We want a battery-powered crop-spraying hexacopter in our catalogue, for the farm dealers who supply fruit and rice growers and small spraying contractors. They treat wet or steep plots where a tractor can't go. Plan for 240 a year. It's a mid-priced product: growers compare prices, but they also expect to repair it themselves.

It has to carry 10 L of spray, taken as 10 kg, and put out at least 2 L/min at 3 bar over a strip 4 m wide, flying about 1.5 m above the crop. I want 12 minutes a flight at a mean draw of about 2,150 W. Customers already own 22.2 V, 12 Ah packs of 190 x 75 x 60 mm with chargers, so it must run at 44.4 V on a pair of those, and a gloved hand must be able to swap them without tools. Ready to fly with packs in and the tank empty, it should weigh 11.9 kg, because one person lifts it out of the van. Ready to fly it may be 2 m across at most. For the van it must get down to 0.9 m across, by hand, with nothing taken off that can get lost.

It works in air up to 40 °C, in its own spray drift, and gets rinsed afterwards, so think about what the chemicals reach. Ordinary set-down landings at 0.5 m/s mustn't bend anything. The operator refills it in the field with the packs in place, and has to be able to clean out whatever clogs. How you build it and who makes the pieces is up to you.

## Design

The mass target sets the first load. 11.9 kg plus 10 kg of liquid is 21.9 kg, so each rotor hovers at 21.9 x 9.81 / 6 = 35.8 N. I want twice that for gusts and climbing, so every arm is designed for 72 N upward at its motor.

**Rotor circle and arms**

The span may be 2 m. Using all of it, with 30 mm between discs, gives propellers of about 647 mm on a 677 mm radius. Hover power would fall by about a tenth, but the arms grow by 77 mm and their root moment by a fifth. I stop at 570 mm propellers on a 600 mm radius, which spans 1.77 m.

To get under 0.9 m the arms must fold. Folding sideways along the frame fails: the fold pins stand 225 mm apart and each arm reaches 478 mm past its pin, so every arm would lie over the next one and need a height of its own. I fold them straight down by 90°. With the blades turned along the arms, the aircraft is then about 0.72 m across. The price is that arms and blades reach some 0.4 m below the skids, so it must be lifted to fold and then kept on a stand or a rack. One person can't hold and fold it, so a steady stand over 0.4 m high must come with it, open under the middle of each skid, where the nozzles swing in.

At the fold pin the thrust gives 72 N x 381 mm = 27.4 N m. It presses a flange on the arm's socket against a block fixed to the frame, so lift never passes through the latch. An over-centre draw latch holds the arm up on the ground. A friction brake on the pin keeps a loose arm from dropping: two fibre washers, rubbing at mean radii of 3.9 and 5.3 mm under 1,150 N, give 1,150 x 0.35 x 9.2 mm = 3.7 N m, against an estimated 2.6 N m of arm weight.

The tube is 30 mm outside with a 1 mm wall, in 6061. At the socket's mouth it carries 72 x 328 mm = 23.6 N m over a section modulus of 639 mm³, or 37 MPa, and the motor rises 1.3 mm. A carbon tube would save roughly 50 g an arm, but I need the metal for heat.

**Where the speed controllers lose their heat**

I estimate up to 28 W from each of six controllers. In the frame that is 168 W in a box closed below against spray, beside the flight controller. So each controller lies inside its arm, under the rotor disc, screwed down on an aluminium saddle with thermal paste. The tube in the downwash is the heat sink. At an estimated 1.65 K/W the rise is 46 K, or 86 °C in 40 °C air; such controllers bear about 110 °C.

The tube slopes down to the frame and would lead rinsing water into it. So a rubber cap is pushed over its outer end once the controller is in. The cap is 38 mm long, as it must also cover the 8 mm side holes, 28 mm from the end.

**Frame**

One 3 mm plate would take each arm's 27.4 N m in bending. Two 1.5 mm plates with 49 mm between them take it as a couple of about 540 N. For equal weight and width that is about a fiftieth of the stress. Both are laser-cut 6061, black anodised. The lower plate has no air slots. Walls, battery tray and pump plate carry none of the arms' load, and are routed phenolic laminate.

**Motors and supply**

Hover with a full tank takes about 3 kW, or 500 W a motor. At 90 % efficiency and 3,900 rpm that is 1.1 N m. A direct-drive outrunner rated at 1.2 N m, 2.4 N m peak, does it without a gearbox, and 72 N asks for about 2.2 N m. The rotor runs in two 688 bearings with rubber seals, as metal shields would let spray in. Four screws clamp and drive the propeller, and a cap over them stops them backing out.

The packs lie side by side on top of the frame, in series. The tank hangs below the boards, and the packs come out without touching the tank. Peak current is 6 x 45 A plus the pump, 272 A; if they are 25C packs, they allow 12 Ah x 25 = 300 A. Main leads are 16 mm². Each motor has its own 60 A fuse on the distribution board, and none is common to all six. At each fold the leads pass a clip, a loop of slack and a nylon liner.

**Cover**

A vacuum-formed ASA dome covers the packs. It tips up on a nylon hinge and is held by two ring-pull pins on lanyards, so there is nothing to lose. A heel on the hinge and a wire stay stop it upright. With a handle on top, people would try to lift the aircraft by its cover. So the dome has only a finger tab on its side, 50 mm wide and standing out about 24 mm. It sits higher up than the two pins, which need the rim between them to come out. The wire stay hangs on a screw and nut in the crown. A soft hollow seal, glued inside the rim, rests on the upper plate.

**Liquid**

The tank hangs under the lower plate on eight M5 screws, its floor sloping to a sump. The filler stands out in front of the frame, clear of the dome. Its cap has a two-way vent valve, because the liquid covers it when the nose drops. The strainer screws out from below and drains the tank.

One nozzle with a 110° fan covers 2 x 1.5 x tan 55° = 4.3 m from 1.5 m, which leaves little for drift. Two, about 1.27 m apart under the motors of the side arms and leaning 3.5° outward with them, give about 6.2 m in still air and need no boom. Size 03 tips pass about 1.2 L/min each at 3 bar; a 5 L/min diaphragm pump feeds them through hoses tied under the arms.

**Landing gear**

Two loops of 12 x 1.5 mm tube lean outward by 10°, with skids 416 mm apart. Each loop is two equal bent halves, pinned on spigots, so one bending set-up makes all four pieces. Cross tubes tie the loops, and the rear one carries the pump.

**Making 240 a year**

That number pays for simple tools only. The dome is formed over one raised tool and the tank is rotomoulded. Hinge pieces, finger tab and leg tees are printed in nylon powder. Root blocks, sockets and clamps are milled, motor parts turned and milled. Propellers, windings, magnets, latches, pump, nozzles and electronics are bought, all but the distribution board.

**Assembly and service**

Blocks, board and tank go on the lower plate first, then the gear with the pump, the finished arms, the walls and the upper plate. Packs, dome and propellers come last. A window in the upper plate reaches the main lugs, and hatches reach the arm leads and tank screws. The gear unbolts with the frame shut, and must come off before the tank.

**Check against the brief**

- 10 L: to be tested. I estimate 10.8 L to the roof, but the top 10 mm, about 0.8 L, lies above the spout's roof and can trap air when filled level.
- 11.9 kg empty: missed. I estimate 13.7 kg before leads and hoses; aluminium where carbon would be lighter is much of it. At 23.7 kg full, 72 N a rotor is 1.86 times the weight, not 2, and hovering takes about 1.2 N m, all of the motors' rating. The plates must go to carbon, at a price, with glued nuts for the pressed ones and insulated from the aluminium bolted to them, which wet carbon corrodes. But that saves only about 0.5 kg; a weight list must find the other 1.3 kg, and the weight of leads, hoses, corner flaps and catches.
- 12 minutes at 2,150 W: missed. Half full it weighs 18.7 kg, not 16.9, so 430 Wh of the packs' 533 Wh become 430 x (18.7 / 16.9)^1.5 = 500 Wh, a mean of 2,500 W. To be tested when lighter.
- Pair of 22.2 V packs: they fit by size, but the brief gives neither their plugs nor the 25C I count on. Both must be asked of the buyer. Swapped without tools: met, as pins, straps and plugs open by hand. With gloves: to be tested. A thick finger of 22 mm in a 1 mm glove is 24 mm across; the dome's pull rings are 27 mm inside, where 19 mm would stop it.
- 2 L/min at 3 bar and a 4 m strip: about 2.4 L/min and 6.2 m on paper. To be tested in the downwash.
- 2 m across: met, 1.77 m. 0.9 m packed: 0.72 m, with nothing taken off. By hand: missed, as one person can't fold it without the stand. Where that carries the skids, and how its feet stay clear of six hanging arms, has to be worked out; then one person must try it.
- 40 °C: to be tested. The packs get no cooling air under the sealed dome, so their temperature has to be worked out first.
- Landing at 0.5 m/s: to be tested. I expect the legs to take a set from about 0.85 m/s, as only the tubes' own flex softens the blow.
- Spray and rinsing: missed. The dome has its seal, the arm tubes their caps, and the motors varnish and sealed bearings, but the frame's corners beside the arms are open. Water will get in there. They need rubber flaps that give way to the folding sockets; their shape round the fold pins and the leads has to be worked out. Two smaller ways in are open too: the 0.2 mm slit between the walls and the upper plate, and the arms' grommets, whose 8 mm bores the three 3 mm motor leads don't fill. Both need a bead of neutral silicone sealant at assembly. To be tested once sealed.
- Refilling with packs in: met, as the filler cap stands 62 mm clear of the shut dome. Cleaning: missed. Nozzle screens and tips come out by hand, but unscrewing a clogged strainer lets the spray run out over the operator's hands. A filter behind a tap must take its place.
- Mid price: not costed. Parts and work must be priced before release.
- Repair by the grower: missed at the folds. Propellers, motors and arm tubes come off with hand tools, but a fold pin is about 60 mm long and a glued corner panel stands under 10 mm from its head, with a glued side panel behind it in the pin's way. All these wall panels must be screwed on instead.

The latches have no second catch, so a latch left open shows only as a loose lever. That goes on the pre-flight list, but a list can be skipped: missed. Each arm needs a sprung catch that snaps in by itself; its place beside the latch, its spring and its release by a gloved hand have to be worked out.

The model that follows doesn't have the catches, the stand, the corner flaps, the filter with its tap, the screwed wall panels, the motor fuses or the carbon plates yet. We can't release it without the first six and the lower weight.

design.py (build123d, millimetres) builds the pieces and their assembly, and ends with product, the parts list, where each made piece names the folder of its shop programs. Its other words: bodies: what moves as one, the first standing still; joins: how the copies of a body hold; joints: a tree, each at 0 in the pose drawn; after: joints that move first; holds_by: the pair that keeps a setting, or hand, or load; stops: copies that meet at the end of a range; followers: pushed along until they touch; cables: drawn only; order: each copy with the way it comes from, and how far; show: about six seconds of the product at work; comes_out: pulls right out; carries: the load of its use; yearly: how many are made in a year; spec: the ratings, loads, sizes and flows of such a product; drives: what moves each axis; tools: tool points with their payload; balances: it walks, flies, swims or balances. Part 1 of 4:

FILE: design.py
"""Spraying hexacopter with a 10 L tank, six folding arms and two nozzles."""

import math
from functools import cache

from build123d import *


# Threads: clearance holes
M3_CLEAR, M4_CLEAR, M5_CLEAR = 3.4, 4.5, 5.5
LEAD_IN = 0.4
EDGE_BREAK = 0.3  # on the cut edges of frame plates and arm tubes that a hand or a lead meets
DOWEL_D, DOWEL_L = 2, 10  # spring pins that locate blocks, deck, latches and motors

LAMINATE = "phenolic laminate"
ARM_ANGLES = [30 + 60 * k for k in range(6)]
SIDE_ANGLES = [60 * k for k in range(6)]
FRAME_T, PLATE_T, FRAME_GAP, LOWER_Z = 1.5, 2, 49, 270
FLOOR_Z = LOWER_Z + FRAME_T
ROOF_Z = FLOOR_Z + FRAME_GAP
DECK_Z = ROOF_Z + FRAME_T
APOTHEM, SIDE_HALF = 232, 84
NOSE_R, NOSE_HALF, NECK_R, NECK_HALF = 268, 25, 254, 33
FOOT_TIP_R, NOTCH_R, NOTCH_HALF = 245, 218.5, 18
WINDOW_D = 170
HATCH_R, HATCH = 151, (88, 64, 8)  # opening over each arm's lead clip and the tank screws, under the dome
LEG_ACCESS_D, PRESS_NUT_D = 7, 4.2
PANEL_T, PANEL_H, PANEL_R, PANEL_HALF, CORNER_PANEL_W = 1.5, FRAME_GAP - 0.2, 228, 80, 22
TAB_W, TAB_Y, TAB_ROOT_R, SLOT_W, SLOT_L = 10, 45, 1, 1.7, 13.8
SPACER_R, SPACER_D, SPACER_THREAD = 100, 6, 9
GROMMET_HOLE, GROMMET_BORE, GROMMET_D, GROMMET_LIP, GROMMET_PLAY = 12, 8, 16, 2, 0.15

# Arm fold
FOLD_R, FOLD_Z, DIHEDRAL, FOLD_ANGLE = 225, 279, 3.5, 90
BLOCK_W, BRIDGE_T = 48, 5
BLOCK_HEEL, BLOCK_TOE, BLOCK_BACK, BLOCK_KNEE_Z, BLOCK_CHIN_Z = 206, 241, 223, 288, 305
BLOCK_SCREW_Y, BLOCK_THREAD = 21, 9
BLOCK_TOP_SCREWS, BLOCK_FOOT_SCREWS = (237, 262), (212, 235)
BLOCK_TOP_DOWEL, BLOCK_FOOT_DOWEL, DOWELLED_ARMS = 250, 217, (0, 3)
CHEEK_HOLE_D, CHEEK_HOLE_PITCH, CHEEK_HOLE_ROWS = 7, 9.5, [(222, 304, 5), (217, 296, 4), (241, 288, 1)]  # first radius, height, count
BRIDGE_HOLE_D, BRIDGE_HOLE_Y, BRIDGE_HOLE_RS = 10, 11, (231, 244, 257)
TUBE_D, TUBE_WALL, TUBE_L, TUBE_START, TUBE_Z = 30, 1, 470, 8, 15  # precision drawn, to h9
SOCKET_W, SOCKET_LUG_R, SOCKET_BORE, SOCKET_WAY = 34, 7, 30.05, 20
FLANGE_X, FLANGE_T, FLANGE_W, FLANGE_WAIST, FLANGE_LOW, FLANGE_HIGH, FLANGE_ROUND = 46, 7, 48, 40, -6, 39, 6
HOOK_W, HOOK_TOP, HOOK_LIP, HOOK_DEPTH = 14, 49, 2.5, 2.5
SOCKET_WINDOW = (28, 26, 22, 7)  # middle, length, height, corner radius
SLIT_W, SLIT_SAW_D, SLIT_X, SLIT_RISE = 1, 50, 34, 2
CROSS_BOLT_X = FLANGE_X + FLANGE_T / 2
BUMPER_HOLE_D, BUMPER_HOLE_IN = 8, 28
TUBE_CAP_L, TUBE_CAP_T = 38, 1.2  # long enough to cover those holes
LINER_BORE, LINER_L, LINER_FLANGE_D, LINER_FLANGE_T = 18, 15, 23, 1.5  # guards the leads where they enter the socket, and passes an XT60 plug

# Fold brake: the pin's shoulder presses the socket, between two fibre washers, on the far cheek. Two nested disc springs give 1,150 N,
# and so 3.7 N m against the 2.6 N m of the arm's weight
BRAKE_D, BRAKE_T, FORK_PLAY, FORK_LEAD_IN = 14, 0.8, 0.6, 0.8
BRAKE_Y = SOCKET_W / 2 + BRAKE_T
BLOCK_GAP = 2 * BRAKE_Y + FORK_PLAY
PIN_D, PIN_JOURNAL_D, PIN_PLAY, PIN_HEAD_D, PIN_HEAD_H, PIN_THREAD = 6, 10, 0.03, 14, 2.5, 9.5
KEY_W, KEY_DEPTH, KEY_END, KEY_PLAY, PIN_FLOAT = 12, 2, 4, 0.1, 0.5  # the flats of the head lie in a slot, clear of its floor
PIN_HEAD_Y = BLOCK_W / 2 - KEY_DEPTH + PIN_FLOAT
DISC_D, DISC_BORE, DISC_T, DISC_CONE, WASHER_T = 12.5, 6.2, 0.7, 0.1, 1  # as fitted; free, the cone is 0.3 high
DISC_STACK = 2 * DISC_T + DISC_CONE
PIN_JOURNAL, PIN_SHANK = PIN_HEAD_Y - BRAKE_Y, PIN_HEAD_Y + BLOCK_W / 2 + DISC_STACK - PIN_FLOAT
BUSH_D, BUSH_L, BUSH_LEAD_IN = 8, 10, 0.6

# Draw latch, about its lever's pivot
LATCH_R, LATCH_TAIL, LATCH_W, LATCH_T, LATCH_PIVOT_Z, LATCH_NOSE_R = 255, 42, 16, 1, 6.2, 4.3
BAIL_BACK, BAIL_Z, BAIL_W, BAIL_WIRE, RIVET_D = 8, 4.6, 26, 2.5, 2.5
LATCH_SCREWS, LATCH_OPEN, BAIL_OPEN = (-10, -24), 120, 170
# The base is set in its slots until the shut lever keeps the bail taut, and is then drilled and pinned
LATCH_SET, LATCH_PIN_X, LATCH_STOP_X, BAIL_STRETCH = 1, -17, -29, 0.02

# Motor mount
MOTOR_X, CLAMP_PITCH = 381, 75
CLAMP_W, CLAMP_H, CLAMP_T, CLAMP_GAP, CLAMP_SCREW_Y = 44, 20, 6, 0.5, 18.5
CLAMP_XS = (MOTOR_X - CLAMP_PITCH / 2, MOTOR_X + CLAMP_PITCH / 2)
MOUNT_L, MOUNT_W, MOUNT_T, MOUNT_EYE = 85, 46, 2, 14

# Motor, from the face of its plate
MOTOR_D, MOTOR_H, MOTOR_PCD = 69, 41, 32
BASE_D, BASE_T, BASE_HUB_D, BASE_BORE, BASE_VENT_D, BASE_VENT_PCD = 60, 6, 25, 14, 12, 42
BASE_BOSS_D, BASE_RIM_T = 40, 2.5
BEARING_BORE, BEARING_D, BEARING_W, BEARING_RING_D, BEARING_ZS = 8, 16, 5, 10.6, (2.5, 26)
SEAT_BORE, SLIP_BORE = BEARING_D - 0.01, BEARING_D + 0.01  # N7 for the lower 688 bearing; H7 for the upper one, which slides on a wave washer
WAVE_D, WAVE_BORE, WAVE_T, WAVE_H = 15.6, 12.8, 0.2, 0.9  # as fitted; free, it is 1.9 high
STATOR_D, STATOR_H, STATOR_BORE, STATOR_Z, SLOTS, POLES = 62, 15, 22, 13, 24, 28
YOKE_BORE, YOKE_Z, YOKE_TOP, AIR_GAP = 66.4, 8, 31, 0.4
BELL_SPIGOT, BELL_BORE, BELL_SHOULDER_Z, BELL_CROWN_D, BELL_CROWN_Z, BELL_ROOF_Z = 2, 63, 34, 62, 38.5, 36
VENTS, VENT_W, VENT_R = 12, 9, 27
SHAFT_COLLAR_D, SHAFT_PRESS, SHAFT_PLAY, SHAFT_LOW, SHAFT_TOP, SHAFT_THREAD = 10.5, 0.03, 0.04, 0.5, 60.5, 11
SHAFT_BORE, SHAFT_BORE_TOP = 4.2, 41
CIRCLIP_GROOVE_D, CIRCLIP_GROOVE_W, CIRCLIP_T = 7.6, 0.9, 0.8
SEAT_D, SEAT_H, PROP_PCD = 26, 11.5, 18
PROP_WASHER_T, PROP_WASHER_BORE, M3_SINK = 2.5, 8.2, 6.8  # four countersunk screws clamp the propeller under this washer
CAP_D, CAP_H, CAP_STUD = 26, 4.5, 8
CAP_FLATS = 24
PROP_Z = MOTOR_H + SEAT_H

# Propeller: radius, leading edge, trailing edge, pitch angle, thickness
PROP_HUB_D, PROP_HUB_T = 30, 6
PROP_TOP = PROP_Z + PROP_HUB_T
CAP_Z = PROP_TOP + PROP_WASHER_T
BLADE = [(13, 7, -7, 0, 5.6), (22, 12, -12, 1, 5.8), (36, 12, -12.5, 6, 5.6), (52, 16.5, -18, 14, 5.4), (70, 25, -23, 18, 5), (92, 32, -24, 17, 4.6),
         (125, 31, -22, 13.5, 4),
         (165, 28, -18.5, 11, 3.3), (215, 22.5, -15, 8.5, 2.6), (255, 17.5, -12.5, 7, 2.1), (272, 14, -11.5, 6.5, 1.8), (281, 8, -11, 6, 1.4),
         (285, 0, -8, 6, 1)]
PROP_ANGLES = (90, 100, 82, 85, 93, 99)

# Dome, with its hinge and two locks
DOME_R, DOME_H, DOME_ARC, DOME_WALL, DOME_SHEET = 200, 190, 204, 1.6, 2.5
LIP_R, LIP_H, LIP_GAP, LIP_BLEND, CROWN_R = 204, 4, 0.12, 7, 34
HINGE_ANGLE, LOCK_ANGLES, DOME_OPEN = 300, (105, 135), 90
HINGE_R, HINGE_Z, HINGE_W, KNUCKLE_R, KNUCKLE_W = 210, 7.5, 30, 4, 14
LEAF_T, LEAF_LOW, LEAF_HIGH, LEAF_SCREW_Z, LEAF_SCREW_Y = 3, 11, 33, 26, 10
FOOT_T, FOOT_SCREW_R, FOOT_SCREW_Y, FOOT_END_R = 6, 218, 11, 226
HINGE_PIN_D, LEAF_BORE, FOOT_BORE, KNUCKLE_PLAY = 4, 3.97, 4.07, 0.4  # the pin is tight in the leaf and turns in the foot
BACKING_W, BACKING_H, BACKING_T = 44, 24, 2.5  # spreads the hinge's load inside the dome
LOCK_T, LOCK_EAR, LOCK_FLANGE, FORK_W, FORK_PITCH = 1.2, 5, 7.5, 24.6, 11
FLARE, FLARE_W, FLARE_L, FLARE_ROUND = 30, 8, 5, 2  # lips on the fork's ears lead the tongue in
TONGUE_W, TONGUE_L, TONGUE_Z, TONGUE_PITCH = 20.5, 22, 23.5, 11
LOCK_PIN_D, LOCK_GRIP, LOCK_TIP, LOCK_BALL, LOCK_BALL_OUT, LOCK_PULL = 5, 25, 6, 2, 0.45, 32
RING_D, RING_WIRE, RING_Z, RING_RISE, LANYARD_D, LANYARD_HOLE, LANYARD_SPOT = 30, 1.5, 7.3, 60, 1, 2, (11.5, 5)
FORK_HOLE, TONGUE_HOLE = LOCK_PIN_D + 0.1, LOCK_PIN_D + 0.6
STAY_D, EYE_T, EYE_L, DOME_WASHER_T = 1.5, 0.8, 15, 0.5
CROWN_D, CROWN_PCD, GASKET_W, GASKET_H = 64, 50, 4.4, 3
FINGER_ANGLE, FINGER_Z, FINGER_W, FINGER_L, FINGER_END_R, FINGER_T = 120, 60, 50, 42, 212, 4  # the tab that tips the dome up, above the pins
FINGER_SCREW_Z, FINGER_SCREW_Y = 76, 16

# Landing gear
LEG_D, LEG_WALL, CROSS_WALL = 12, 1.5, 1
LEG_LEAN, LEG_SPLAY, BOW_BEND_R, SKID_BEND_R = 10, 13, 70, 55
BOW_Y, BOW_HALF = 163, 153
SADDLE_W, SADDLE_H, SADDLE_SCREW_Y, SADDLE_X = 26, 9, 9.5, 60
BOW_Z = LOWER_Z - SADDLE_H
LEG_DROP = (BOW_Z - LEG_D / 2) / math.cos(math.radians(LEG_LEAN))
LEG_L = LEG_DROP / math.cos(math.radians(LEG_SPLAY))
TEE_DOWN = 110
TEE_D, TEE_L, TEE_BRANCH_D, TEE_BRANCH_L, TEE_GAP, TEE_BOLT_Z, TEE_BOLT_OUT, TEE_SEAT = 19, 34, 18, 30, 0.4, 9, 21, 8
TEE_BOSS_D, NUT_POCKET_AF, NUT_POCKET_H, CROSS_SHORT = 9.5, 5.8, 2, 10
LEG_HOLE = 3.8  # room for the tees' bolts, which lie a little askew to the loop
# The two halves of a loop meet on two parallel spigots, in the middle of its top and of its skid
SPIGOT_D, SPIGOT_L, SPIGOT_PIN_D, SPIGOT_PIN_X = LEG_D - 2 * LEG_WALL - 0.2, 60, 3, 18

# Tank
TANK_WALL, TANK_TOP, TANK_HALF, TANK_ROUND = 3, LOWER_Z - 3, 138, 28
TANK_FLOOR = [(-184, 178), (-70, 114), (-20, 114), (184, 166)]
TANK_CHINE_Z, TANK_KEEL_HALF = 172, 75
RECESS_ROUND, RECESS_BLEND = 35, 12
RECESSES = [(90, TANK_HALF - 10, 184), (270, TANK_HALF - 10, 184), (180, 176, 100)]  # angle, distance of the floor, width
SPOUT_HALF, SPOUT_TOP, SPOUT_LOW, SPOUT_ROUND, SPOUT_BLEND = 36, 257, (206, 232), 10, 2
FILLER_X, FILLER_D, FILLER_TOP, FILLER_PITCH, FILLER_BORE = 299, 57, 273, 4, 44
THREAD_H, THREAD_LOW, THREAD_TURNS, THREAD_PLAY = 1.5, -10.5, 2, 0.4  # buttress thread S60 x 4
FILLER_CAP_D, FILLER_CAP_H, FILLER_SEAL_T = 66, 18, 1.5
VALVE_D, VALVE_L, VALVE_PRESS, VALVE_BOSS_D, VALVE_BOSS_H, AIR_HOLE_D = 8, 7, 0.05, 11, 5, 2  # the vent valve under the cap's crown
OUTLET_X, OUTLET_D, OUTLET_DROP, OUTLET_STEM_D, OUTLET_REACH = -45, 24, 24, 14, 26
BOSS_D, BOSS_H, BOSS_THREAD_D, BOSS_PITCH = 34, 10, 20.96, 1.814  # G1/2
TANK_SCREWS = [(sx * x, sy * y) for x, y in ((148, 60), (126, 102)) for sx in (-1, 1) for sy in (-1, 1)]  # near four root blocks
RIVET_NUT_D, RIVET_HEAD_D, RIVET_NUT_L, RIVET_THREAD_Z = 7, 13, 18, 6

# Pump, about the cross tube
PUMP_TILT, PUMP_DROP, PUMP_CLAMP_Y, PUMP_FOOT_H = 15, 44, 30, 10
PUMP_PLATE_L, PUMP_PLATE_W, PUMP_FEET = 60, 104, [(x, y) for x in (-22, 22) for y in (-45, 45)]
PUMP_PORT_X, PUMP_PORT_Y, PUMP_MOTOR_D, PUMP_END_X, PUMP_HEAD_X, PUMP_HEAD_L = 60, 46, 50, -65, 38, 40
PUMP_LUG_X, PUMP_LUG_Y, SWITCH_L, SWITCH_SCREW_Y = 28, 31, 18, 11
SWITCH_LEAD_D, SWITCH_LEAD_Y = 2.5, 1.5  # the pressure switch's two leads lie side by side
HOSE_D, SUCTION_D, HOSE_TEE_D, HOSE_TEE_Y, CROSS_TIES, ARM_TIES = 8, 10, 12, 112, (-78, 78), (150, 300)
HOSE_TEE_L, PUSH_IN = 18, 12  # each hose end sits this deep in a push-in socket

# Nozzles, under the motors of the two side arms
NOZZLE_ARMS, NOZZLE_X = (1, 4), 403
STEM_D, STEM_L, STEM_FLAT, STEM_FLAT_L, STEM_PORT_Z = 20, 36, 6, 18, 19
STEM_PORT_D, STEM_PORT_PITCH, STEM_PORT_DEPTH = 9.73, 0.907, 9.5  # G1/8
STEM_BORE, STEM_THREAD, STEM_SEAL_D, STEM_SEAL_H = 5, 11, 14, 1.2  # the recess squeezes an O-ring 10 x 1.5 by a fifth
NOZZLE_L, NOZZLE_D, NOZZLE_CAP_D, NOZZLE_CAP_H, DRIP_STOP_Z, DRIP_STOP_D = 52, 19, 29, 15, 19, 29

# Antennas
MAST_R, MAST_D, MAST_L, MAST_FOOT_D, MAST_FOOT_H, MAST_POST_D, MAST_SEAT = 249, 4, 105, 26, 30, 11, 14
MAST_FOOT_THREAD, MAST_GLUE = 9, 0.1
PUCK_D, PUCK_H = 54, 14
WHIP_SIDE, WHIP_Y, WHIP_Z, WHIP_LEAN, WHIP_L, WHIP_HOLE = 240, -28, 281, 10, 180, 6.5

# Batteries and electrics
PACK_L, PACK_W, PACK_H = 190, 75, 60
TRAY_L, TRAY_W, TRAY_RISE, PAD_T = 216, 190, 10, 2
STRAP_X, STRAP_W, STRAP_T = 72, 20, 1.5
BOARD_R, BOARD_T, BOARD_RISE, BOARD_SCREW_R, BOARD_SOCKET_R = 72, 2, 6, 63, 56
BOARD_Z = FLOOR_Z + BOARD_RISE
BOARD_SCREW_ANGLES = (60, 120, 240, 300)
TERMINAL_D, TERMINAL_H, TERMINAL_HOLE, TERMINAL_THREAD = 15, 12, 8.4, 10.5
TERMINAL_SPOTS = [(60, 12), (60, -12)]  # plus and minus
BOOT_WALL, BOOT_LOW, BOOT_HIGH = 1.5, -3, 8.6
XT60, XT30 = (7.2, 4.5, 15.6, 8.2, 16), (5, 2.7, 10.2, 5.2, 11)  # Amass plugs: pin pitch, hole, width, depth, height
POLE_PITCH, PLUG_GRIP, PLUG_PRESS = 19, 8, 0.06
# Each speed controller lies inside its arm, under the rotor's disc: the tube, in the downwash, is its heat sink
ESC_X, ESC_L, ESC_W, ESC_H, ESC_ROUND, ESC_PITCH, ESC_THREAD, ESC_LIFT = 225, 90, 20, 14, 4, 60, 6.5, 3
ESC_SADDLE_L, ESC_SADDLE_W, ESC_SADDLE_T = 84, 12, 2.5
TUBE_BORE = TUBE_D - 2 * TUBE_WALL
ESC_SOLE_Z = ESC_SADDLE_T - TUBE_BORE / 2
PHASE_PLUG, PHASE_PITCH = (18, 8), 5.5
CLIP_R, CLIP_D, CLIP_W, CLIP_T, CLIP_SCREW_Y = 188, 7, 8, 1.2, 9
SUPPLY_LEAD_D, SLACK_R = 3.5, 10.5
MODULE_X, MODULE_L, MODULE_W, MODULE_H, MODULE_SCREW_Y = 128, 40, 60, 26, 18
CONTROLLER, SIGNAL_PLUG, RADIO_L, TAPE_T = (46, 72, 16), (8, 3), 40, 3
RECEIVER_X, RECEIVER_W, RECEIVER_H, AERIAL_L, AERIAL_LEAN = -135, 24, 12, 105, 30
INLET_X, INLET_Y, INLET_HOLE, INLET_PITCH, INLET_TAG_Z = 172, 33, (18, 38), 46, -8
MAST_LEAD, PUMP_LEAD, MAST_LEAD_D, PUMP_LEAD_D, MAIN_LEAD_D = (-216, 14), (-203, 48), 3.5, 5, 7.5
COUPLER_D, COUPLER_HOLE, COUPLER_L, COUPLER_BACK, COUPLER_NUT_T, COUPLER_PLUG_L = 12, 12.2, 11, 7, 2, 24  # M12 x 1, where the pump's lead parts


def cos(degrees):
    return math.cos(math.radians(degrees))


def sin(degrees):
    return math.sin(math.radians(degrees))


def tan(degrees):
    return math.tan(math.radians(degrees))


def polar(radius, angle, across=0):
    return radius * cos(angle) - across * sin(angle), radius * sin(angle) + across * cos(angle)


def either(x, y):
    return [(x, -y), (x, y)]


UP = (Align.CENTER, Align.CENTER, Align.MIN)
DOWN = (Align.CENTER, Align.CENTER, Align.MAX)
ALONG_X, ALONG_Y, FLIP = Rot(0, 90, 0), Rot(-90, 0, 0), Rot(180, 0, 0)


def turned(profile, axis=Axis.Z, mode=Mode.ADD):
    """Adds a body of revolution from (radius, height) corners."""
    with BuildSketch(Plane.XZ) as half:
        Polygon(*(profile if axis == Axis.Z else [(h, r) for r, h in profile]), align=None)
    revolve(half.sketch, axis, mode=mode)


# ---- Where the units stand ----
CORNERS = [Rot(0, 0, angle) for angle in ARM_ANGLES]
SIDES = [Rot(0, 0, angle) for angle in SIDE_ANGLES]
ARM_IN_CORNER = Pos(FOLD_R, 0, FOLD_Z) * Rot(0, -DIHEDRAL, 0)
ARMS = [corner * ARM_IN_CORNER for corner in CORNERS]
MOTORS = [arm * Pos(MOTOR_X, 0, TUBE_Z + CLAMP_H + MOUNT_T) for arm in ARMS]
ROTORS = [motor * Rot(0, 0, angle) for motor, angle in zip(MOTORS, PROP_ANGLES)]
LATCHES = [corner * Pos(LATCH_R, 0, DECK_Z) for corner in CORNERS]
STEMS = [ARMS[k] * Pos(NOZZLE_X, 0, TUBE_Z - CLAMP_H - MOUNT_T) for k in NOZZLE_ARMS]
NOZZLES = [stem * Pos(0, 0, -STEM_L) for stem in STEMS]
DOME = Pos(0, 0, DECK_Z)
CROWN = Pos(0, 0, DECK_Z + DOME_H)
HINGE = DOME * Rot(0, 0, HINGE_ANGLE)
FINGER = DOME * Rot(0, 0, FINGER_ANGLE)
LOCKS = [DOME * Rot(0, 0, angle) for angle in LOCK_ANGLES]
LEGS = [Rot(0, 0, turn) * Pos(0, -BOW_Y, BOW_Z) * Rot(-LEG_LEAN, 0, 0) for turn in (0, 180)]
SADDLES = [Rot(0, 0, turn) * Pos(x, -BOW_Y, BOW_Z) for turn in (0, 180) for x in (-SADDLE_X, SADDLE_X)]
CROSS_X, CROSS_Y, CROSS_Z = (abs(v) for v in (LEGS[0] * Pos(BOW_HALF + TEE_DOWN * sin(LEG_SPLAY), 0, -TEE_DOWN * cos(LEG_SPLAY))).position)
CROSS_L = round(2 * (CROSS_Y - CROSS_SHORT))
TEE_ANGLE = math.degrees(math.acos(cos(LEG_SPLAY) * sin(LEG_LEAN)))
PUMP_HANGER = Pos(-CROSS_X, 0, CROSS_Z) * Rot(0, PUMP_TILT, 0)
PUMP = PUMP_HANGER * Pos(0, 0, -PUMP_DROP)
PUMP_CLAMPS = [PUMP_HANGER * Pos(0, y, 0) * Rot(0, 0, 90) for y in (-PUMP_CLAMP_Y, PUMP_CLAMP_Y)]
MAST = Pos(-MAST_R, 0, DECK_Z)
WHIP = Rot(0, 0, WHIP_SIDE) * Pos(PANEL_R, WHIP_Y, WHIP_Z)
TRAY_Z = DECK_Z + TRAY_RISE
PACK_Z = TRAY_Z + PLATE_T + PAD_T
BOARD_SOCKETS = [corner * Pos(BOARD_SOCKET_R, 0, BOARD_Z + BOARD_T) for corner in CORNERS]
PUMP_SOCKET = Rot(0, 0, 180) * Pos(BOARD_SOCKET_R, 0, BOARD_Z + BOARD_T)
INLETS = [Pos(INLET_X, y, DECK_Z) for y in (-INLET_Y, INLET_Y)]


def tee_place(sx, sy):
    """x along the cross tube, inward; y up the leg's side of the parting; z square to the parting."""
    up_leg = Vector(-sx * sin(LEG_SPLAY), -sy * cos(LEG_SPLAY) * sin(LEG_LEAN), cos(LEG_SPLAY) * cos(LEG_LEAN))
    inward = Vector(0, -sy, 0)
    return Location(Plane((sx * CROSS_X, sy * CROSS_Y, CROSS_Z), x_dir=inward, z_dir=inward.cross(up_leg)))


TEE_SIGNS = [(-1, -1), (1, -1), (1, 1), (-1, 1)]
TEES = [tee_place(sx, sy) for sx, sy in TEE_SIGNS]
TEE_BOLTS = [polar(TEE_BOLT_Z, TEE_ANGLE), polar(-TEE_BOLT_Z, TEE_ANGLE), (TEE_BOLT_OUT, 0)]

# ---- Holes of the two frame plates ----
SPACER_SPOTS = [polar(SPACER_R, angle) for angle in SIDE_ANGLES]
CLIP_SPOTS = [polar(CLIP_R, angle, CLIP_SCREW_Y) for angle in ARM_ANGLES]
BOARD_SPOTS = [polar(BOARD_SCREW_R, angle) for angle in BOARD_SCREW_ANGLES]
BLOCK_TOP_SPOTS = [polar(r, angle, y) for angle in ARM_ANGLES for r in BLOCK_TOP_SCREWS for y in (-BLOCK_SCREW_Y, BLOCK_SCREW_Y)]
BLOCK_FOOT_SPOTS = [polar(r, angle, y) for angle in ARM_ANGLES for r in BLOCK_FOOT_SCREWS for y in (-BLOCK_SCREW_Y, BLOCK_SCREW_Y)]
FOOT_DOWEL_SPOTS = [polar(BLOCK_FOOT_DOWEL, angle, y) for angle in ARM_ANGLES for y in (-BLOCK_SCREW_Y, BLOCK_SCREW_Y)]
TOP_DOWEL_SPOTS = [polar(BLOCK_TOP_DOWEL, ARM_ANGLES[k], BLOCK_SCREW_Y) for k in DOWELLED_ARMS]
LATCH_PIN_SPOTS = [polar(LATCH_R + LATCH_PIN_X, angle) for angle in ARM_ANGLES]
LATCH_SPOTS = [polar(LATCH_R + x, angle) for angle in ARM_ANGLES for x in LATCH_SCREWS]
SADDLE_SPOTS = [tuple((saddle * Pos(0, y)).position)[:2] for saddle in SADDLES for y in (-SADDLE_SCREW_Y, SADDLE_SCREW_Y)]
FOOT_SPOTS = [polar(FOOT_SCREW_R, HINGE_ANGLE, y) for y in (-FOOT_SCREW_Y, FOOT_SCREW_Y)]
FORK_SPOTS = [polar(HINGE_R + x, angle) for angle in LOCK_ANGLES for x in (0, FORK_PITCH)]
INLET_SPOTS = [(INLET_X, y + side) for y in (-INLET_Y, INLET_Y) for side in (-INLET_PITCH / 2, INLET_PITCH / 2)]
MODULE_SPOTS = either(MODULE_X, MODULE_SCREW_Y)
PRESS_NUT_SPOTS = BOARD_SPOTS + CLIP_SPOTS
CORNER_PANELS = [side * Pos(PANEL_R - PANEL_T - CORNER_PANEL_W / 2, y * (PANEL_HALF - PANEL_T / 2)) for side in SIDES for y in (-1, 1)]
SIDE_PANELS = [side * Pos(PANEL_R - PANEL_T / 2, 0) * Rot(0, 0, 90) for side in SIDES]
TAB_SLOTS = CORNER_PANELS + [panel * Pos(x, 0) for panel in SIDE_PANELS for x in (-TAB_Y, TAB_Y)]
UPRIGHT = Pos(0, PANEL_T / 2, FLOOR_Z) * Rot(90, 0, 0)


# ---- Centre frame ----
def hexagon(corner):
    """A plate's outline, from the points of one half of a corner."""
    half = [polar(APOTHEM, -30, SIDE_HALF), *[(x, -y) for x, y in corner]]
    whole = half + [(x, -y) for x, y in reversed(half)]
    return [polar(x, angle, y) for angle in ARM_ANGLES for x, y in whole]


def make_upper_plate():
    with BuildPart() as plate:
        with BuildSketch() as outline:
            Polygon(*hexagon([(NECK_R, NECK_HALF), (NOSE_R, NOSE_HALF)]), align=None)
            Polygon((-APOTHEM + 1, -32), (-APOTHEM + 1, 32), (-MAST_R - 15, 15), (-MAST_R - 15, -15), align=None)  # ear for the mast
            fillet(outline.vertices(), 4)
            Circle(WINDOW_D / 2, mode=Mode.SUBTRACT)
            with PolarLocations(HATCH_R, len(ARMS), ARM_ANGLES[0]):
                RectangleRounded(*HATCH, mode=Mode.SUBTRACT)
        extrude(amount=FRAME_T)
        chamfer(plate.faces().filter_by(Plane.XY).edges(), EDGE_BREAK)
        with BuildSketch():
            with Locations(*either(INLET_X, INLET_Y)):
                RectangleRounded(*INLET_HOLE, 1.5)
        extrude(amount=FRAME_T, mode=Mode.SUBTRACT)
        with Locations(*BLOCK_TOP_SPOTS, *LATCH_SPOTS, *SPACER_SPOTS, *FOOT_SPOTS, *FORK_SPOTS, *INLET_SPOTS, *MODULE_SPOTS):
            Hole(M3_CLEAR / 2)
        with Locations(*TOP_DOWEL_SPOTS, *LATCH_PIN_SPOTS):
            Hole(DOWEL_D / 2)
        with Locations(*SADDLE_SPOTS):  # the gear comes off with the frame shut
            Hole(LEG_ACCESS_D / 2)
        with Locations((-MAST_R, 0)):
            Hole(M4_CLEAR / 2)
        with Locations(MAST_LEAD):
            Hole((GROMMET_HOLE + GROMMET_PLAY) / 2)
    return plate.part


def make_lower_plate():
    """It is shut against the spray."""
    with BuildPart() as plate:
        with BuildSketch() as outline:
            Polygon(*hexagon([(FOOT_TIP_R, NECK_HALF), (FOOT_TIP_R, NOTCH_HALF), (NOTCH_R, NOTCH_HALF)]), align=None)
            fillet(outline.vertices().filter_by(lambda v: math.hypot(v.X, v.Y) > APOTHEM), 4)
            fillet(outline.vertices().filter_by(lambda v: math.hypot(v.X, v.Y) < APOTHEM), 1)
            with Locations(*TAB_SLOTS):
                SlotOverall(SLOT_L, SLOT_W, mode=Mode.SUBTRACT)
        extrude(amount=FRAME_T)
        chamfer(plate.faces().filter_by(Plane.XY).edges(), EDGE_BREAK)
        with Locations(*BLOCK_FOOT_SPOTS, *SPACER_SPOTS, *SADDLE_SPOTS):
            Hole(M3_CLEAR / 2)
        with Locations(*FOOT_DOWEL_SPOTS):
            Hole(DOWEL_D / 2)
        with Locations(*PRESS_NUT_SPOTS):
            Hole(PRESS_NUT_D / 2)
        with Locations(*TANK_SCREWS):
            Hole(M5_CLEAR / 2)
        with Locations(PUMP_LEAD):
            Hole(COUPLER_HOLE / 2)
    return plate.part


def panel(width, tabs, hole=None):
    """A wall that is glued to its neighbours and, with its tabs, into the lower plate; from the middle of its foot."""
    with BuildPart() as wall:
        with BuildSketch() as outline:
            Rectangle(width, PANEL_H, align=(Align.CENTER, Align.MIN))
            with Locations(*[(x, 0) for x in tabs]):
                Rectangle(TAB_W, 2 * FRAME_T)
            chamfer(outline.vertices().group_by(Axis.Y)[0], LEAD_IN)
            fillet(outline.vertices().filter_by(lambda v: abs(v.X) < width / 2 - 1 and abs(v.Y) < 0.1), TAB_ROOT_R)
            if hole:
                with Locations(hole):
                    Circle(WHIP_HOLE / 2, mode=Mode.SUBTRACT)
        extrude(amount=PANEL_T)
    return wall.part


def make_side_panel():
    return panel(2 * PANEL_HALF, (-TAB_Y, TAB_Y))


def make_antenna_panel():
    return panel(2 * PANEL_HALF, (-TAB_Y, TAB_Y), (WHIP_Y, WHIP_Z - FLOOR_Z))


def make_corner_panel():
    return panel(CORNER_PANEL_W, (0,))


def make_plate_spacer():
    with BuildPart() as spacer:
        Cylinder(SPACER_D / 2, FRAME_GAP, align=UP)
        chamfer(spacer.edges().filter_by(GeomType.CIRCLE), LEAD_IN)
        for z in (0, FRAME_GAP):
            with Locations((0, 0, z)):
                Cylinder(1.5, 2 * SPACER_THREAD, mode=Mode.SUBTRACT)
    return spacer.part


# ---- Arm fold ----
def stop_r(z):
    """Radius of the face on which the socket's flange stops, at height z."""
    return FOLD_R + FLANGE_X / cos(DIHEDRAL) - (z - FOLD_Z) * tan(DIHEDRAL)


def block_side():
    with BuildSketch() as side:
        Polygon((BLOCK_HEEL, FLOOR_Z), (BLOCK_TOE, FLOOR_Z), (stop_r(BLOCK_CHIN_Z), BLOCK_CHIN_Z), (stop_r(ROOF_Z), ROOF_Z), (BLOCK_BACK, ROOF_Z),
                (BLOCK_HEEL, BLOCK_KNEE_Z), align=None)
    return side.sketch.moved(Pos(-FOLD_R, -FOLD_Z))


TOE = [(BLOCK_TOE - FOLD_R, 0, FLOOR_Z - FOLD_Z), (stop_r(BLOCK_CHIN_Z) - FOLD_R, 0, BLOCK_CHIN_Z - FOLD_Z)]  # the slanted mouth of the fork
BLOCK_FOOT_DOWELS, BLOCK_TOP_DOWELS = either(BLOCK_FOOT_DOWEL - FOLD_R, BLOCK_SCREW_Y), [(BLOCK_TOP_DOWEL - FOLD_R, BLOCK_SCREW_Y)]
CHEEK_HOLES = [(r + k * CHEEK_HOLE_PITCH - FOLD_R, 0, z - FOLD_Z) for r, z, count in CHEEK_HOLE_ROWS for k in range(count)]
BRIDGE_HOLES = [spot for r in BRIDGE_HOLE_RS for spot in either(r - FOLD_R, BRIDGE_HOLE_Y)]


def make_root_block():
    """About the fold pin, whose head lies at -y."""
    foot, top, mouth = FLOOR_Z - FOLD_Z, ROOF_Z - FOLD_Z, (Vector(TOE[0]) + Vector(TOE[1])) / 2
    with BuildPart() as block:
        extrude(Plane.XZ * block_side(), amount=BLOCK_W / 2, both=True)
        with Locations((0, -FORK_PLAY / 2, top - BRIDGE_T)):
            Box(120, BLOCK_GAP, FRAME_GAP, align=DOWN, mode=Mode.SUBTRACT)
        chamfer(block.edges().sort_by(lambda e: (e.center() - mouth).length)[:2], FORK_LEAD_IN)
        with Locations(ALONG_Y):
            Hole(PIN_D / 2)
        with Locations(*[Pos(spot) * ALONG_Y for spot in CHEEK_HOLES]):
            Hole(CHEEK_HOLE_D / 2)
        with Locations(*[(x, y, top) for x, y in BRIDGE_HOLES]):
            Hole(BRIDGE_HOLE_D / 2, 2 * BRIDGE_T)
        with BuildSketch(Plane.XZ.offset(BLOCK_W / 2)):  # keys the pin's head
            SlotCenterPoint((0, foot), (0, KEY_END), KEY_W)
        extrude(amount=-KEY_DEPTH, mode=Mode.SUBTRACT)
        with Locations(Plane.XZ.offset(BLOCK_W / 2 - KEY_DEPTH)):
            CounterSinkHole(PIN_JOURNAL_D / 2, PIN_JOURNAL_D / 2 + LEAD_IN, BLOCK_W / 4, 90)
        for radii, dowels, z in ((BLOCK_TOP_SCREWS, BLOCK_TOP_DOWELS, top), (BLOCK_FOOT_SCREWS, BLOCK_FOOT_DOWELS, foot)):
            with Locations(*[(r - FOLD_R, y, z) for r in radii for y in (-BLOCK_SCREW_Y, BLOCK_SCREW_Y)]):
                Cylinder(1.5, 2 * BLOCK_THREAD, mode=Mode.SUBTRACT)
            with Locations(*[(x, y, z) for x, y in dowels]):
                Cylinder(DOWEL_D / 2, 2 * DOWEL_L, mode=Mode.SUBTRACT)
        with Locations(*[(LATCH_R + x - FOLD_R, 0, top) for x in LATCH_SCREWS]):
            Hole(1.5, 2 * BRIDGE_T)
        with Locations((LATCH_R + LATCH_PIN_X - FOLD_R, 0, top)):
            Hole(DOWEL_D / 2, 2 * BRIDGE_T)
    return block.part


def socket_side():
    low, high = TUBE_Z - SOCKET_W / 2, TUBE_Z + SOCKET_W / 2
    back = polar(SOCKET_LUG_R, 90 + math.degrees(math.acos(SOCKET_LUG_R / (high - 4))))
    with BuildSketch() as side:
        Polygon((0, -SOCKET_LUG_R), (10, -SOCKET_LUG_R), (18, low), (FLANGE_X, low), (FLANGE_X, high), (4, high), (0, high - 4), back, align=None)
        Circle(SOCKET_LUG_R)
        fillet(side.vertices().sort_by_distance((18, low))[0], 8)
    return side.sketch


def socket_flange():
    """Seen along the tube: wings above and below a waist, and the latch's hook on top."""
    wing, waist = FLANGE_W / 2, FLANGE_WAIST / 2
    half = [(wing, FLANGE_LOW), (wing, FLANGE_LOW + 6), (waist, TUBE_Z - 7), (waist, TUBE_Z + 7), (wing, FLANGE_HIGH - 9), (wing, FLANGE_HIGH),
            (HOOK_W / 2, FLANGE_HIGH), (HOOK_W / 2, HOOK_TOP)]
    with BuildSketch() as flange:
        Polygon(*half, *[(-y, z) for y, z in reversed(half)], align=None)
        fillet(flange.vertices().filter_by(lambda v: abs(v.Y - FLANGE_HIGH) < 0.1 and abs(v.X) < waist or abs(abs(v.X) - waist) < 0.1), 3.5)
        fillet(flange.vertices().filter_by(lambda v: abs(v.X) > wing - 0.1 and v.Y > FLANGE_HIGH - 1), FLANGE_ROUND)
        fillet(flange.vertices().filter_by(lambda v: not FLANGE_LOW + 0.1 < v.Y < HOOK_TOP - 0.1), 2)
    return flange.sketch


def socket_window():
    x, length, height, corner = SOCKET_WINDOW
    with BuildSketch() as window:
        with Locations((x, TUBE_Z)):
            RectangleRounded(length, height, corner)
    return window.sketch


def make_arm_socket():
    """About the fold pin, x along the tube."""
    front = FLANGE_X + FLANGE_T
    with BuildPart() as socket:
        extrude(Plane.XZ * socket_side(), amount=SOCKET_W / 2, both=True)
        extrude(Plane.YZ.offset(FLANGE_X) * socket_flange(), amount=FLANGE_T)
        with Locations((front, 0, FLANGE_HIGH)):  # the bail lies under the lip of the hook
            Box(2 * HOOK_DEPTH, FLANGE_W, HOOK_TOP - HOOK_LIP - FLANGE_HIGH, align=UP, mode=Mode.SUBTRACT)
        with Locations(Pos(front, 0, TUBE_Z) * ALONG_X):
            Hole(SOCKET_WAY / 2)
            CounterSinkHole(SOCKET_BORE / 2, SOCKET_BORE / 2 + LEAD_IN, front - TUBE_START, 90)
        extrude(Plane.XZ * socket_window(), amount=SOCKET_W, both=True, mode=Mode.SUBTRACT)
        with Locations(*[Rot(turn, 0, 0) * Pos(0, 0, SOCKET_W / 2) for turn in (-90, 90)]):
            CounterSinkHole(BUSH_D / 2, BUSH_D / 2 + LEAD_IN, SOCKET_W / 2, 90)
        with Locations(Pos(CROSS_BOLT_X, 0, TUBE_Z) * ALONG_Y):
            Hole(M3_CLEAR / 2, FLANGE_W)
        with BuildSketch(Plane.XZ):  # slit, drawn shut by the cross bolt
            SlotCenterPoint((front, SLIT_RISE - SLIT_SAW_D / 2), (SLIT_X, SLIT_RISE - SLIT_SAW_D / 2), SLIT_SAW_D)
        extrude(amount=SLIT_W / 2, both=True, mode=Mode.SUBTRACT)
    return socket.part


PIN_R, JOURNAL_R = (PIN_D - PIN_PLAY) / 2, (PIN_JOURNAL_D - PIN_PLAY) / 2
PIN_SIDE = [(PIN_R, 0.5 - PIN_SHANK), (PIN_R, -PIN_JOURNAL), (JOURNAL_R - LEAD_IN, -PIN_JOURNAL), (JOURNAL_R, LEAD_IN - PIN_JOURNAL), (JOURNAL_R, 0)]
PIN_TIP = [(1.9, -PIN_SHANK - PIN_THREAD), (2.5, 0.6 - PIN_SHANK - PIN_THREAD), (2.5, -PIN_SHANK)]


def make_fold_pin():
    """From under its head, the shank toward -z."""
    r = PIN_HEAD_D / 2
    with BuildPart() as pin:
        turned([(0, -PIN_SHANK - PIN_THREAD), *PIN_TIP, *PIN_SIDE, (r, 0), (r, PIN_HEAD_H - LEAD_IN), (r - LEAD_IN, PIN_HEAD_H), (0, PIN_HEAD_H)])
        with GridLocations(KEY_W - KEY_PLAY + 4, 0, 2, 1):
            Box(4, PIN_HEAD_D, PIN_HEAD_H, align=UP, mode=Mode.SUBTRACT)
    return pin.part

def make_fold_bush():
    with BuildPart() as bush:
        Cylinder(BUSH_D / 2, BUSH_L, align=UP)
        chamfer(bush.edges().filter_by(GeomType.CIRCLE), BUSH_LEAD_IN, BUSH_LEAD_IN * tan(20), reference=bush.faces().filter_by(GeomType.CYLINDER)[0])
        Hole(PIN_D / 2)
        chamfer(bush.edges().filter_by(GeomType.CIRCLE).filter_by(lambda e: abs(e.radius - PIN_D / 2) < 0.01), 0.2)
        with Locations((0, -BUSH_D / 2, 0)):
            Box(0.1 + 0.008 * BUSH_D, BUSH_D, 3 * BUSH_L, mode=Mode.SUBTRACT)  # the joint
    return bush.part


def make_brake_washer():
    return ring(BRAKE_D, DISC_BORE, BRAKE_T)


def make_disc_spring():
    with BuildPart() as disc:
        turned([(DISC_D / 2, 0), (DISC_D / 2, DISC_T), (DISC_BORE / 2, DISC_T + DISC_CONE), (DISC_BORE / 2, DISC_CONE)])
    return disc.part


def make_lead_liner():
    """From the floor of the tube's seat; its rounded lip stands out behind the socket."""
    with BuildPart() as liner:
        Cylinder(LINER_FLANGE_D / 2, LINER_FLANGE_T, align=UP)
        Cylinder((SOCKET_WAY + PLUG_PRESS) / 2, LINER_L, align=DOWN)
        Hole(LINER_BORE / 2)
        fillet(liner.edges().filter_by(GeomType.CIRCLE).group_by(Axis.Z)[0], 0.45)
    return liner.part


def make_latch_base():
    wide, ear = LATCH_W - 2 * LATCH_T - 0.3, LATCH_NOSE_R - LATCH_T - 0.3
    with BuildPart() as base:
        with Locations((LATCH_STOP_X, 0)):
            Box(-LATCH_STOP_X, wide, LATCH_T, align=(Align.MIN, Align.CENTER, Align.MIN))
            # the lever lands on this lug, just past centre
            Box(LATCH_T, wide - 2, LATCH_PIVOT_Z + LATCH_NOSE_R - LATCH_T, align=(Align.MIN, Align.CENTER, Align.MIN))
        with BuildSketch(Plane.XZ):  # two ears carry the rivet
            with Locations((0, LATCH_PIVOT_Z)):
                Circle(ear)
                Rectangle(2 * ear, LATCH_PIVOT_Z, align=(Align.CENTER, Align.MAX))
        extrude(amount=wide / 2, both=True)
        with Locations((0, 0, LATCH_T)):
            Box(3 * ear, wide - 2 * LATCH_T, 20, align=UP, mode=Mode.SUBTRACT)
        with BuildSketch():
            with Locations(*[(x, 0) for x in LATCH_SCREWS]):
                SlotCenterToCenter(2 * LATCH_SET, 3.2)
            with Locations((LATCH_PIN_X, 0)):
                Circle(DOWEL_D / 2)
        extrude(amount=LATCH_T, mode=Mode.SUBTRACT)
        with Locations(Pos(0, 0, LATCH_PIVOT_Z) * ALONG_Y):
            Cylinder(RIVET_D / 2, LATCH_W + 1.4)
            with Locations((0, 0, -LATCH_W / 2 - 0.4), (0, 0, LATCH_W / 2 + 0.4)):
                Cylinder(2, 0.6)
    return base.part


def make_latch_lever():
    top = LATCH_PIVOT_Z + LATCH_NOSE_R
    with BuildPart() as lever:
        with BuildSketch(Plane.XZ):
            Polygon((0, top), (7 - LATCH_TAIL, top), (7 - LATCH_TAIL, top - 4), (-BAIL_BACK - 3, top - 2 * LATCH_NOSE_R), (0, top - 2 * LATCH_NOSE_R),
                    align=None)
            with Locations((0, LATCH_PIVOT_Z)):
                Circle(LATCH_NOSE_R)
        extrude(amount=LATCH_W / 2, both=True)
        with Locations((0, 0, top - LATCH_T), (LATCH_TAIL - 2, 0, top + 1)):
            Box(2 * LATCH_TAIL, LATCH_W - 2 * LATCH_T, 20, align=DOWN, mode=Mode.SUBTRACT)
        with BuildSketch(Plane.XZ):  # finger tab
            Polygon((7 - LATCH_TAIL, top - LATCH_T), (7 - LATCH_TAIL, top), (-LATCH_TAIL, top + 2), (-LATCH_TAIL, top + 2 - LATCH_T), align=None)
        extrude(amount=LATCH_W / 2, both=True)
        for x, z, d in ((0, LATCH_PIVOT_Z, RIVET_D), (-BAIL_BACK, BAIL_Z, BAIL_WIRE)):
            with Locations(Pos(x, 0, z) * ALONG_Y):
                Hole(d / 2 + 0.05, LATCH_W)
    return lever.part


HOOK_X = FLANGE_X + FLANGE_T - HOOK_DEPTH + BAIL_WIRE / 2 - BAIL_STRETCH
BAIL_REACH = FOLD_R + HOOK_X / cos(DIHEDRAL) - (DECK_Z + BAIL_Z - FOLD_Z) * tan(DIHEDRAL) - LATCH_R


def make_latch_bail():
    y, end = (BAIL_W - BAIL_WIRE) / 2, LATCH_W / 2 - LATCH_T - 0.5
    with BuildPart() as bail:
        with BuildLine(Plane.XY.offset(BAIL_Z)) as path:
            FilletPolyline((-BAIL_BACK, -end), (-BAIL_BACK, -y), (BAIL_REACH, -y), (BAIL_REACH, y), (-BAIL_BACK, y), (-BAIL_BACK, end), radius=3)
        with BuildSketch(Plane((-BAIL_BACK, -end, BAIL_Z), z_dir=(0, -1, 0))):
            Circle(BAIL_WIRE / 2)
        sweep(path=path.line)
    return bail.part


# ---- Arm ----
LEAD_HOLE_X = MOTOR_X + 12
LEAD_SIDES = (-1, -1, -1, -1, 1, -1)
ESC_SPOTS = [(-ESC_PITCH / 2, 0), (ESC_PITCH / 2, 0)]
TUBE_HOLES = [(CROSS_BOLT_X, M3_CLEAR), (TUBE_START + TUBE_L - BUMPER_HOLE_IN, BUMPER_HOLE_D)]


def arm_tube(side):
    """From the fold pin, along x, with the lead hole toward +y. For leads that leave on the arm's side -1 it is fitted turned over."""
    with BuildPart() as tube:
        with BuildSketch(Plane.YZ.offset(TUBE_START)):
            Circle(TUBE_D / 2)
            Circle(TUBE_D / 2 - TUBE_WALL, mode=Mode.SUBTRACT)
        extrude(amount=TUBE_L)
        chamfer(tube.edges().filter_by(GeomType.CIRCLE), EDGE_BREAK)
        for x, d in TUBE_HOLES:
            with Locations(Pos(x, 0, 0) * ALONG_Y):
                Hole(d / 2, TUBE_D)
        with Locations(Pos(LEAD_HOLE_X, 0, 0) * ALONG_Y):
            Cylinder(GROMMET_HOLE / 2, TUBE_D, align=UP, mode=Mode.SUBTRACT)
        with Locations(*[(x, 0) for x in CLAMP_XS]):  # the jaws' pins set the motor upright
            Hole(DOWEL_D / 2, TUBE_D)
        with Locations(*[Pos(ESC_X + x, y) * Rot(90 - 90 * side, 0, 0) for x, y in ESC_SPOTS]):  # the speed controller's screws, in the arm's underside
            Cylinder(M3_CLEAR / 2, TUBE_D, align=DOWN, mode=Mode.SUBTRACT)
    return tube.part


def make_arm_tube():
    return arm_tube(-1)


def make_mirrored_arm_tube():
    return arm_tube(1)


def make_arm_grommet():
    """Bent to the wall of a tube that lies along x; the hole looks along y."""
    outside, inside = TUBE_D / 2, TUBE_D / 2 - TUBE_WALL
    with BuildPart() as rubber:
        for d, near, far in ((GROMMET_D, outside, outside + GROMMET_LIP), (GROMMET_HOLE, inside, outside), (GROMMET_D, inside - GROMMET_LIP, inside)):
            with BuildSketch(Plane.YZ):
                Circle(far)
                Circle(near, mode=Mode.SUBTRACT)
            add(extrude(amount=GROMMET_D, both=True, mode=Mode.PRIVATE) & Solid.make_cylinder(d / 2, TUBE_D, Plane.ZX))
        with Locations(ALONG_Y):
            Hole(GROMMET_BORE / 2, TUBE_D)
    return rubber.part


def make_tube_cap():
    """From the end of the tube, over which it is pushed."""
    with BuildPart() as cap:
        with Locations((0, 0, TUBE_CAP_T)):
            Cylinder(TUBE_D / 2 + TUBE_CAP_T, TUBE_CAP_L + TUBE_CAP_T, align=DOWN)
        Cylinder(TUBE_D / 2, TUBE_CAP_L, align=DOWN, mode=Mode.SUBTRACT)
    return cap.part


def clamp_outline(width, height, bore):
    with BuildSketch() as outline:
        with Locations((0, CLAMP_GAP)):
            Rectangle(width, height - CLAMP_GAP, align=(Align.CENTER, Align.MIN))
        chamfer(outline.vertices().group_by(Axis.Y)[-1], LEAD_IN)
        Circle(bore / 2, mode=Mode.SUBTRACT)
    return outline.sketch


def clamp_half(width, height, bore, screw_y):
    """One of two jaws round a tube that lies along x."""
    with BuildPart() as jaw:
        extrude(Plane.YZ * clamp_outline(width, height, bore), amount=CLAMP_T / 2, both=True)
        with Locations(*either(0, screw_y)):
            Hole(M3_CLEAR / 2)
    return jaw.part


MOTOR_CLAMP = (CLAMP_W, CLAMP_H, TUBE_D, CLAMP_SCREW_Y)
LEG_CLAMP = (SADDLE_W, SADDLE_H, LEG_D, SADDLE_SCREW_Y)


def make_motor_clamp():
    with BuildPart() as jaw:
        add(clamp_half(*MOTOR_CLAMP))
        Hole(DOWEL_D / 2)
    return jaw.part


def make_leg_clamp():
    return clamp_half(*LEG_CLAMP)


MOTOR_SPOTS = [polar(MOTOR_PCD / 2, 45 + 90 * k) for k in range(4)]
CLAMP_SPOTS = [(x - MOTOR_X, y) for x in CLAMP_XS for y in (-CLAMP_SCREW_Y, CLAMP_SCREW_Y)]


def make_motor_plate():
    with BuildPart() as plate:
        with BuildSketch():
            RectangleRounded(MOUNT_L, MOUNT_W, 4)
            with GridLocations(BASE_VENT_PCD / 2, 0, 3, 1):  # under the shaft and two of the motor's vents
                Circle(MOUNT_EYE / 2, mode=Mode.SUBTRACT)
        extrude(amount=MOUNT_T)
        with Locations(*MOTOR_SPOTS):
            Hole(M4_CLEAR / 2)
        with Locations(*CLAMP_SPOTS):
            Hole(M3_CLEAR / 2)
    return plate.part


# ---- Motor and propeller, the motor's parts from the face of the motor plate ----
BASE_TOP = BEARING_ZS[1] + BEARING_W
BASE_OUTSIDE = [(BASE_D / 2 - LEAD_IN, 0), (BASE_D / 2, LEAD_IN), (BASE_D / 2, BASE_RIM_T), (BASE_BOSS_D / 2, BASE_RIM_T), (BASE_BOSS_D / 2, BASE_T),
                (BASE_HUB_D / 2, BASE_T), (BASE_HUB_D / 2, STATOR_Z), (STATOR_BORE / 2 - 0.02, STATOR_Z),
                (STATOR_BORE / 2 - 0.02, BASE_TOP - LEAD_IN), (STATOR_BORE / 2 - 0.02 - LEAD_IN, BASE_TOP)]
WAVE_Z = BEARING_ZS[1] - WAVE_H
BASE_UPPER_SEAT = [(SLIP_BORE / 2 + LEAD_IN, BASE_TOP), (SLIP_BORE / 2, BASE_TOP - LEAD_IN), (SLIP_BORE / 2, WAVE_Z), (BASE_BORE / 2, WAVE_Z)]
BASE_LOWER_SEAT = [(BASE_BORE / 2, BEARING_ZS[0] + BEARING_W), (SEAT_BORE / 2, BEARING_ZS[0] + BEARING_W), (SEAT_BORE / 2, LEAD_IN),
                   (SEAT_BORE / 2 + LEAD_IN, 0)]
BASE_VENT_SPOTS = [polar(BASE_VENT_PCD / 2, 90 * k) for k in range(4)]


def make_motor_base():
    with BuildPart() as base:
        turned(BASE_OUTSIDE + BASE_UPPER_SEAT + BASE_LOWER_SEAT)
        with Locations(*MOTOR_SPOTS):
            Hole(2)
        with Locations(*BASE_VENT_SPOTS):
            Hole(BASE_VENT_D / 2)
        with Locations(BASE_VENT_SPOTS[1]):  # way out for the phase leads
            Box(BASE_VENT_D, BASE_D, BASE_T, align=(Align.CENTER, Align.MIN, Align.MIN), mode=Mode.SUBTRACT)
    return base.part


def make_stator():
    with BuildPart() as stator:
        with BuildSketch(Plane.XY.offset(STATOR_Z)):
            Circle(STATOR_D / 2)
            Circle(STATOR_BORE / 2, mode=Mode.SUBTRACT)
            with PolarLocations(STATOR_D / 2, SLOTS, 180 / SLOTS):
                Rectangle(4, 1.6, mode=Mode.SUBTRACT)
        extrude(amount=STATOR_H)
        with Locations((0, 0, STATOR_Z + STATOR_H / 2)):
            with PolarLocations(STATOR_D / 2 - 7.5, SLOTS):  # one coil on each tooth
                Box(10, 4.4, STATOR_H + 6)
    return stator.part


def make_magnet_ring():
    with BuildPart() as ring:
        turned([(YOKE_BORE / 2, YOKE_Z), (MOTOR_D / 2, YOKE_Z), (MOTOR_D / 2, YOKE_TOP), (YOKE_BORE / 2, YOKE_TOP)])
        with Locations((0, 0, STATOR_Z)):
            with PolarLocations(STATOR_D / 2 + AIR_GAP, POLES):
                Box(2, 5.6, STATOR_H, align=(Align.MIN, Align.CENTER, Align.MIN))
    return ring.part


BELL_LOW = YOKE_TOP - BELL_SPIGOT
BELL_SPIGOT_SIDE = [(YOKE_BORE / 2 - 0.02 - LEAD_IN, BELL_LOW), (YOKE_BORE / 2 - 0.02, BELL_LOW + LEAD_IN), (YOKE_BORE / 2 - 0.02, YOKE_TOP),
                    (MOTOR_D / 2, YOKE_TOP)]
BELL_CROWN = [(MOTOR_D / 2, BELL_SHOULDER_Z), (BELL_CROWN_D / 2, BELL_CROWN_Z), (SEAT_D / 2 + 1, MOTOR_H)]
BELL_MOUTH = [(BEARING_BORE / 2, BELL_ROOF_Z + LEAD_IN), (BEARING_BORE / 2 + LEAD_IN, BELL_ROOF_Z)]
BELL_INSIDE = [(BELL_BORE / 2 - 3, BELL_ROOF_Z), (BELL_BORE / 2, BELL_ROOF_Z - 3), (BELL_BORE / 2, BELL_LOW)]
PROP_SPOTS = [polar(PROP_PCD / 2, 45 + 90 * k) for k in range(4)]


def make_motor_bell():
    with BuildPart() as bell:
        turned(BELL_SPIGOT_SIDE + BELL_CROWN + [(BEARING_BORE / 2, MOTOR_H)] + BELL_MOUTH + BELL_INSIDE)
        with BuildSketch(Plane.XY.offset(BELL_SHOULDER_Z + 0.5)):
            with PolarLocations(VENT_R + 10, VENTS):
                RectangleRounded(20, VENT_W, 2)
        extrude(amount=MOTOR_H, mode=Mode.SUBTRACT)
        with Locations(*PROP_SPOTS):
            Hole(1.5)
    return bell.part


GROOVE_Z = BEARING_ZS[0] - CIRCLIP_T
SHAFT_JOURNAL = [(BEARING_BORE / 2 - LEAD_IN, SHAFT_LOW), (BEARING_BORE / 2, SHAFT_LOW + LEAD_IN), (BEARING_BORE / 2, BASE_TOP), (SHAFT_COLLAR_D / 2, BASE_TOP)]
SHAFT_NOSE = [(SHAFT_COLLAR_D / 2, BELL_ROOF_Z), ((BEARING_BORE + SHAFT_PRESS) / 2, BELL_ROOF_Z), ((BEARING_BORE + SHAFT_PRESS) / 2, MOTOR_H - 0.5),
              ((BEARING_BORE - SHAFT_PLAY) / 2, MOTOR_H),
              ((BEARING_BORE - SHAFT_PLAY) / 2, SHAFT_TOP - LEAD_IN), ((BEARING_BORE - SHAFT_PLAY) / 2 - LEAD_IN, SHAFT_TOP)]


def make_motor_shaft():
    with BuildPart() as shaft:
        turned([(0, SHAFT_LOW), *SHAFT_JOURNAL, *SHAFT_NOSE, (2.5, SHAFT_TOP), (2.5, SHAFT_TOP - SHAFT_THREAD), (0, SHAFT_TOP - SHAFT_THREAD)])
        Cylinder(SHAFT_BORE / 2, SHAFT_BORE_TOP, align=UP, mode=Mode.SUBTRACT)
        with BuildSketch(Plane.XY.offset(GROOVE_Z)):
            Circle(BEARING_BORE)
            Circle(CIRCLIP_GROOVE_D / 2, mode=Mode.SUBTRACT)
        extrude(amount=CIRCLIP_GROOVE_W, mode=Mode.SUBTRACT)
    return shaft.part


def make_propeller_seat():
    with BuildPart() as seat:
        Cylinder(SEAT_D / 2, SEAT_H, align=UP)
        Hole(BEARING_BORE / 2)
        chamfer(seat.edges().filter_by(GeomType.CIRCLE), LEAD_IN)
        with Locations(*PROP_SPOTS):
            Hole(M3_CLEAR / 2)
    return seat.part


def make_propeller_washer():
    with BuildPart() as washer:
        Cylinder(SEAT_D / 2, PROP_WASHER_T, align=UP)
        chamfer(washer.edges().filter_by(GeomType.CIRCLE), LEAD_IN)
        Hole(PROP_WASHER_BORE / 2)
        with Locations(*[(x, y, PROP_WASHER_T) for x, y in PROP_SPOTS]):
            CounterSinkHole(M3_CLEAR / 2, M3_SINK / 2, counter_sink_angle=90)
    return washer.part


CAP_TOP = [(CAP_D / 2, CAP_H - 2), (CAP_D / 2 - 1, CAP_H - 0.8), (CAP_D / 2 - 4, CAP_H)]
CAP_STUD_SIDE = [(1.9, -CAP_STUD), (2.5, -CAP_STUD + 0.6), (2.5, 0), (CAP_D / 2 - LEAD_IN, 0), (CAP_D / 2, LEAD_IN)]


def make_propeller_cap():
    """Tightened with a spanner on the washer, it covers the propeller's screws and keeps them from backing out."""
    with BuildPart() as cap:
        turned([(0, -CAP_STUD), *CAP_STUD_SIDE, *CAP_TOP, (0, CAP_H)])
        with Locations(*either(0, CAP_FLATS / 2 + 2)):
            Box(CAP_D, 4, CAP_H, align=UP, mode=Mode.SUBTRACT)
    return cap.part
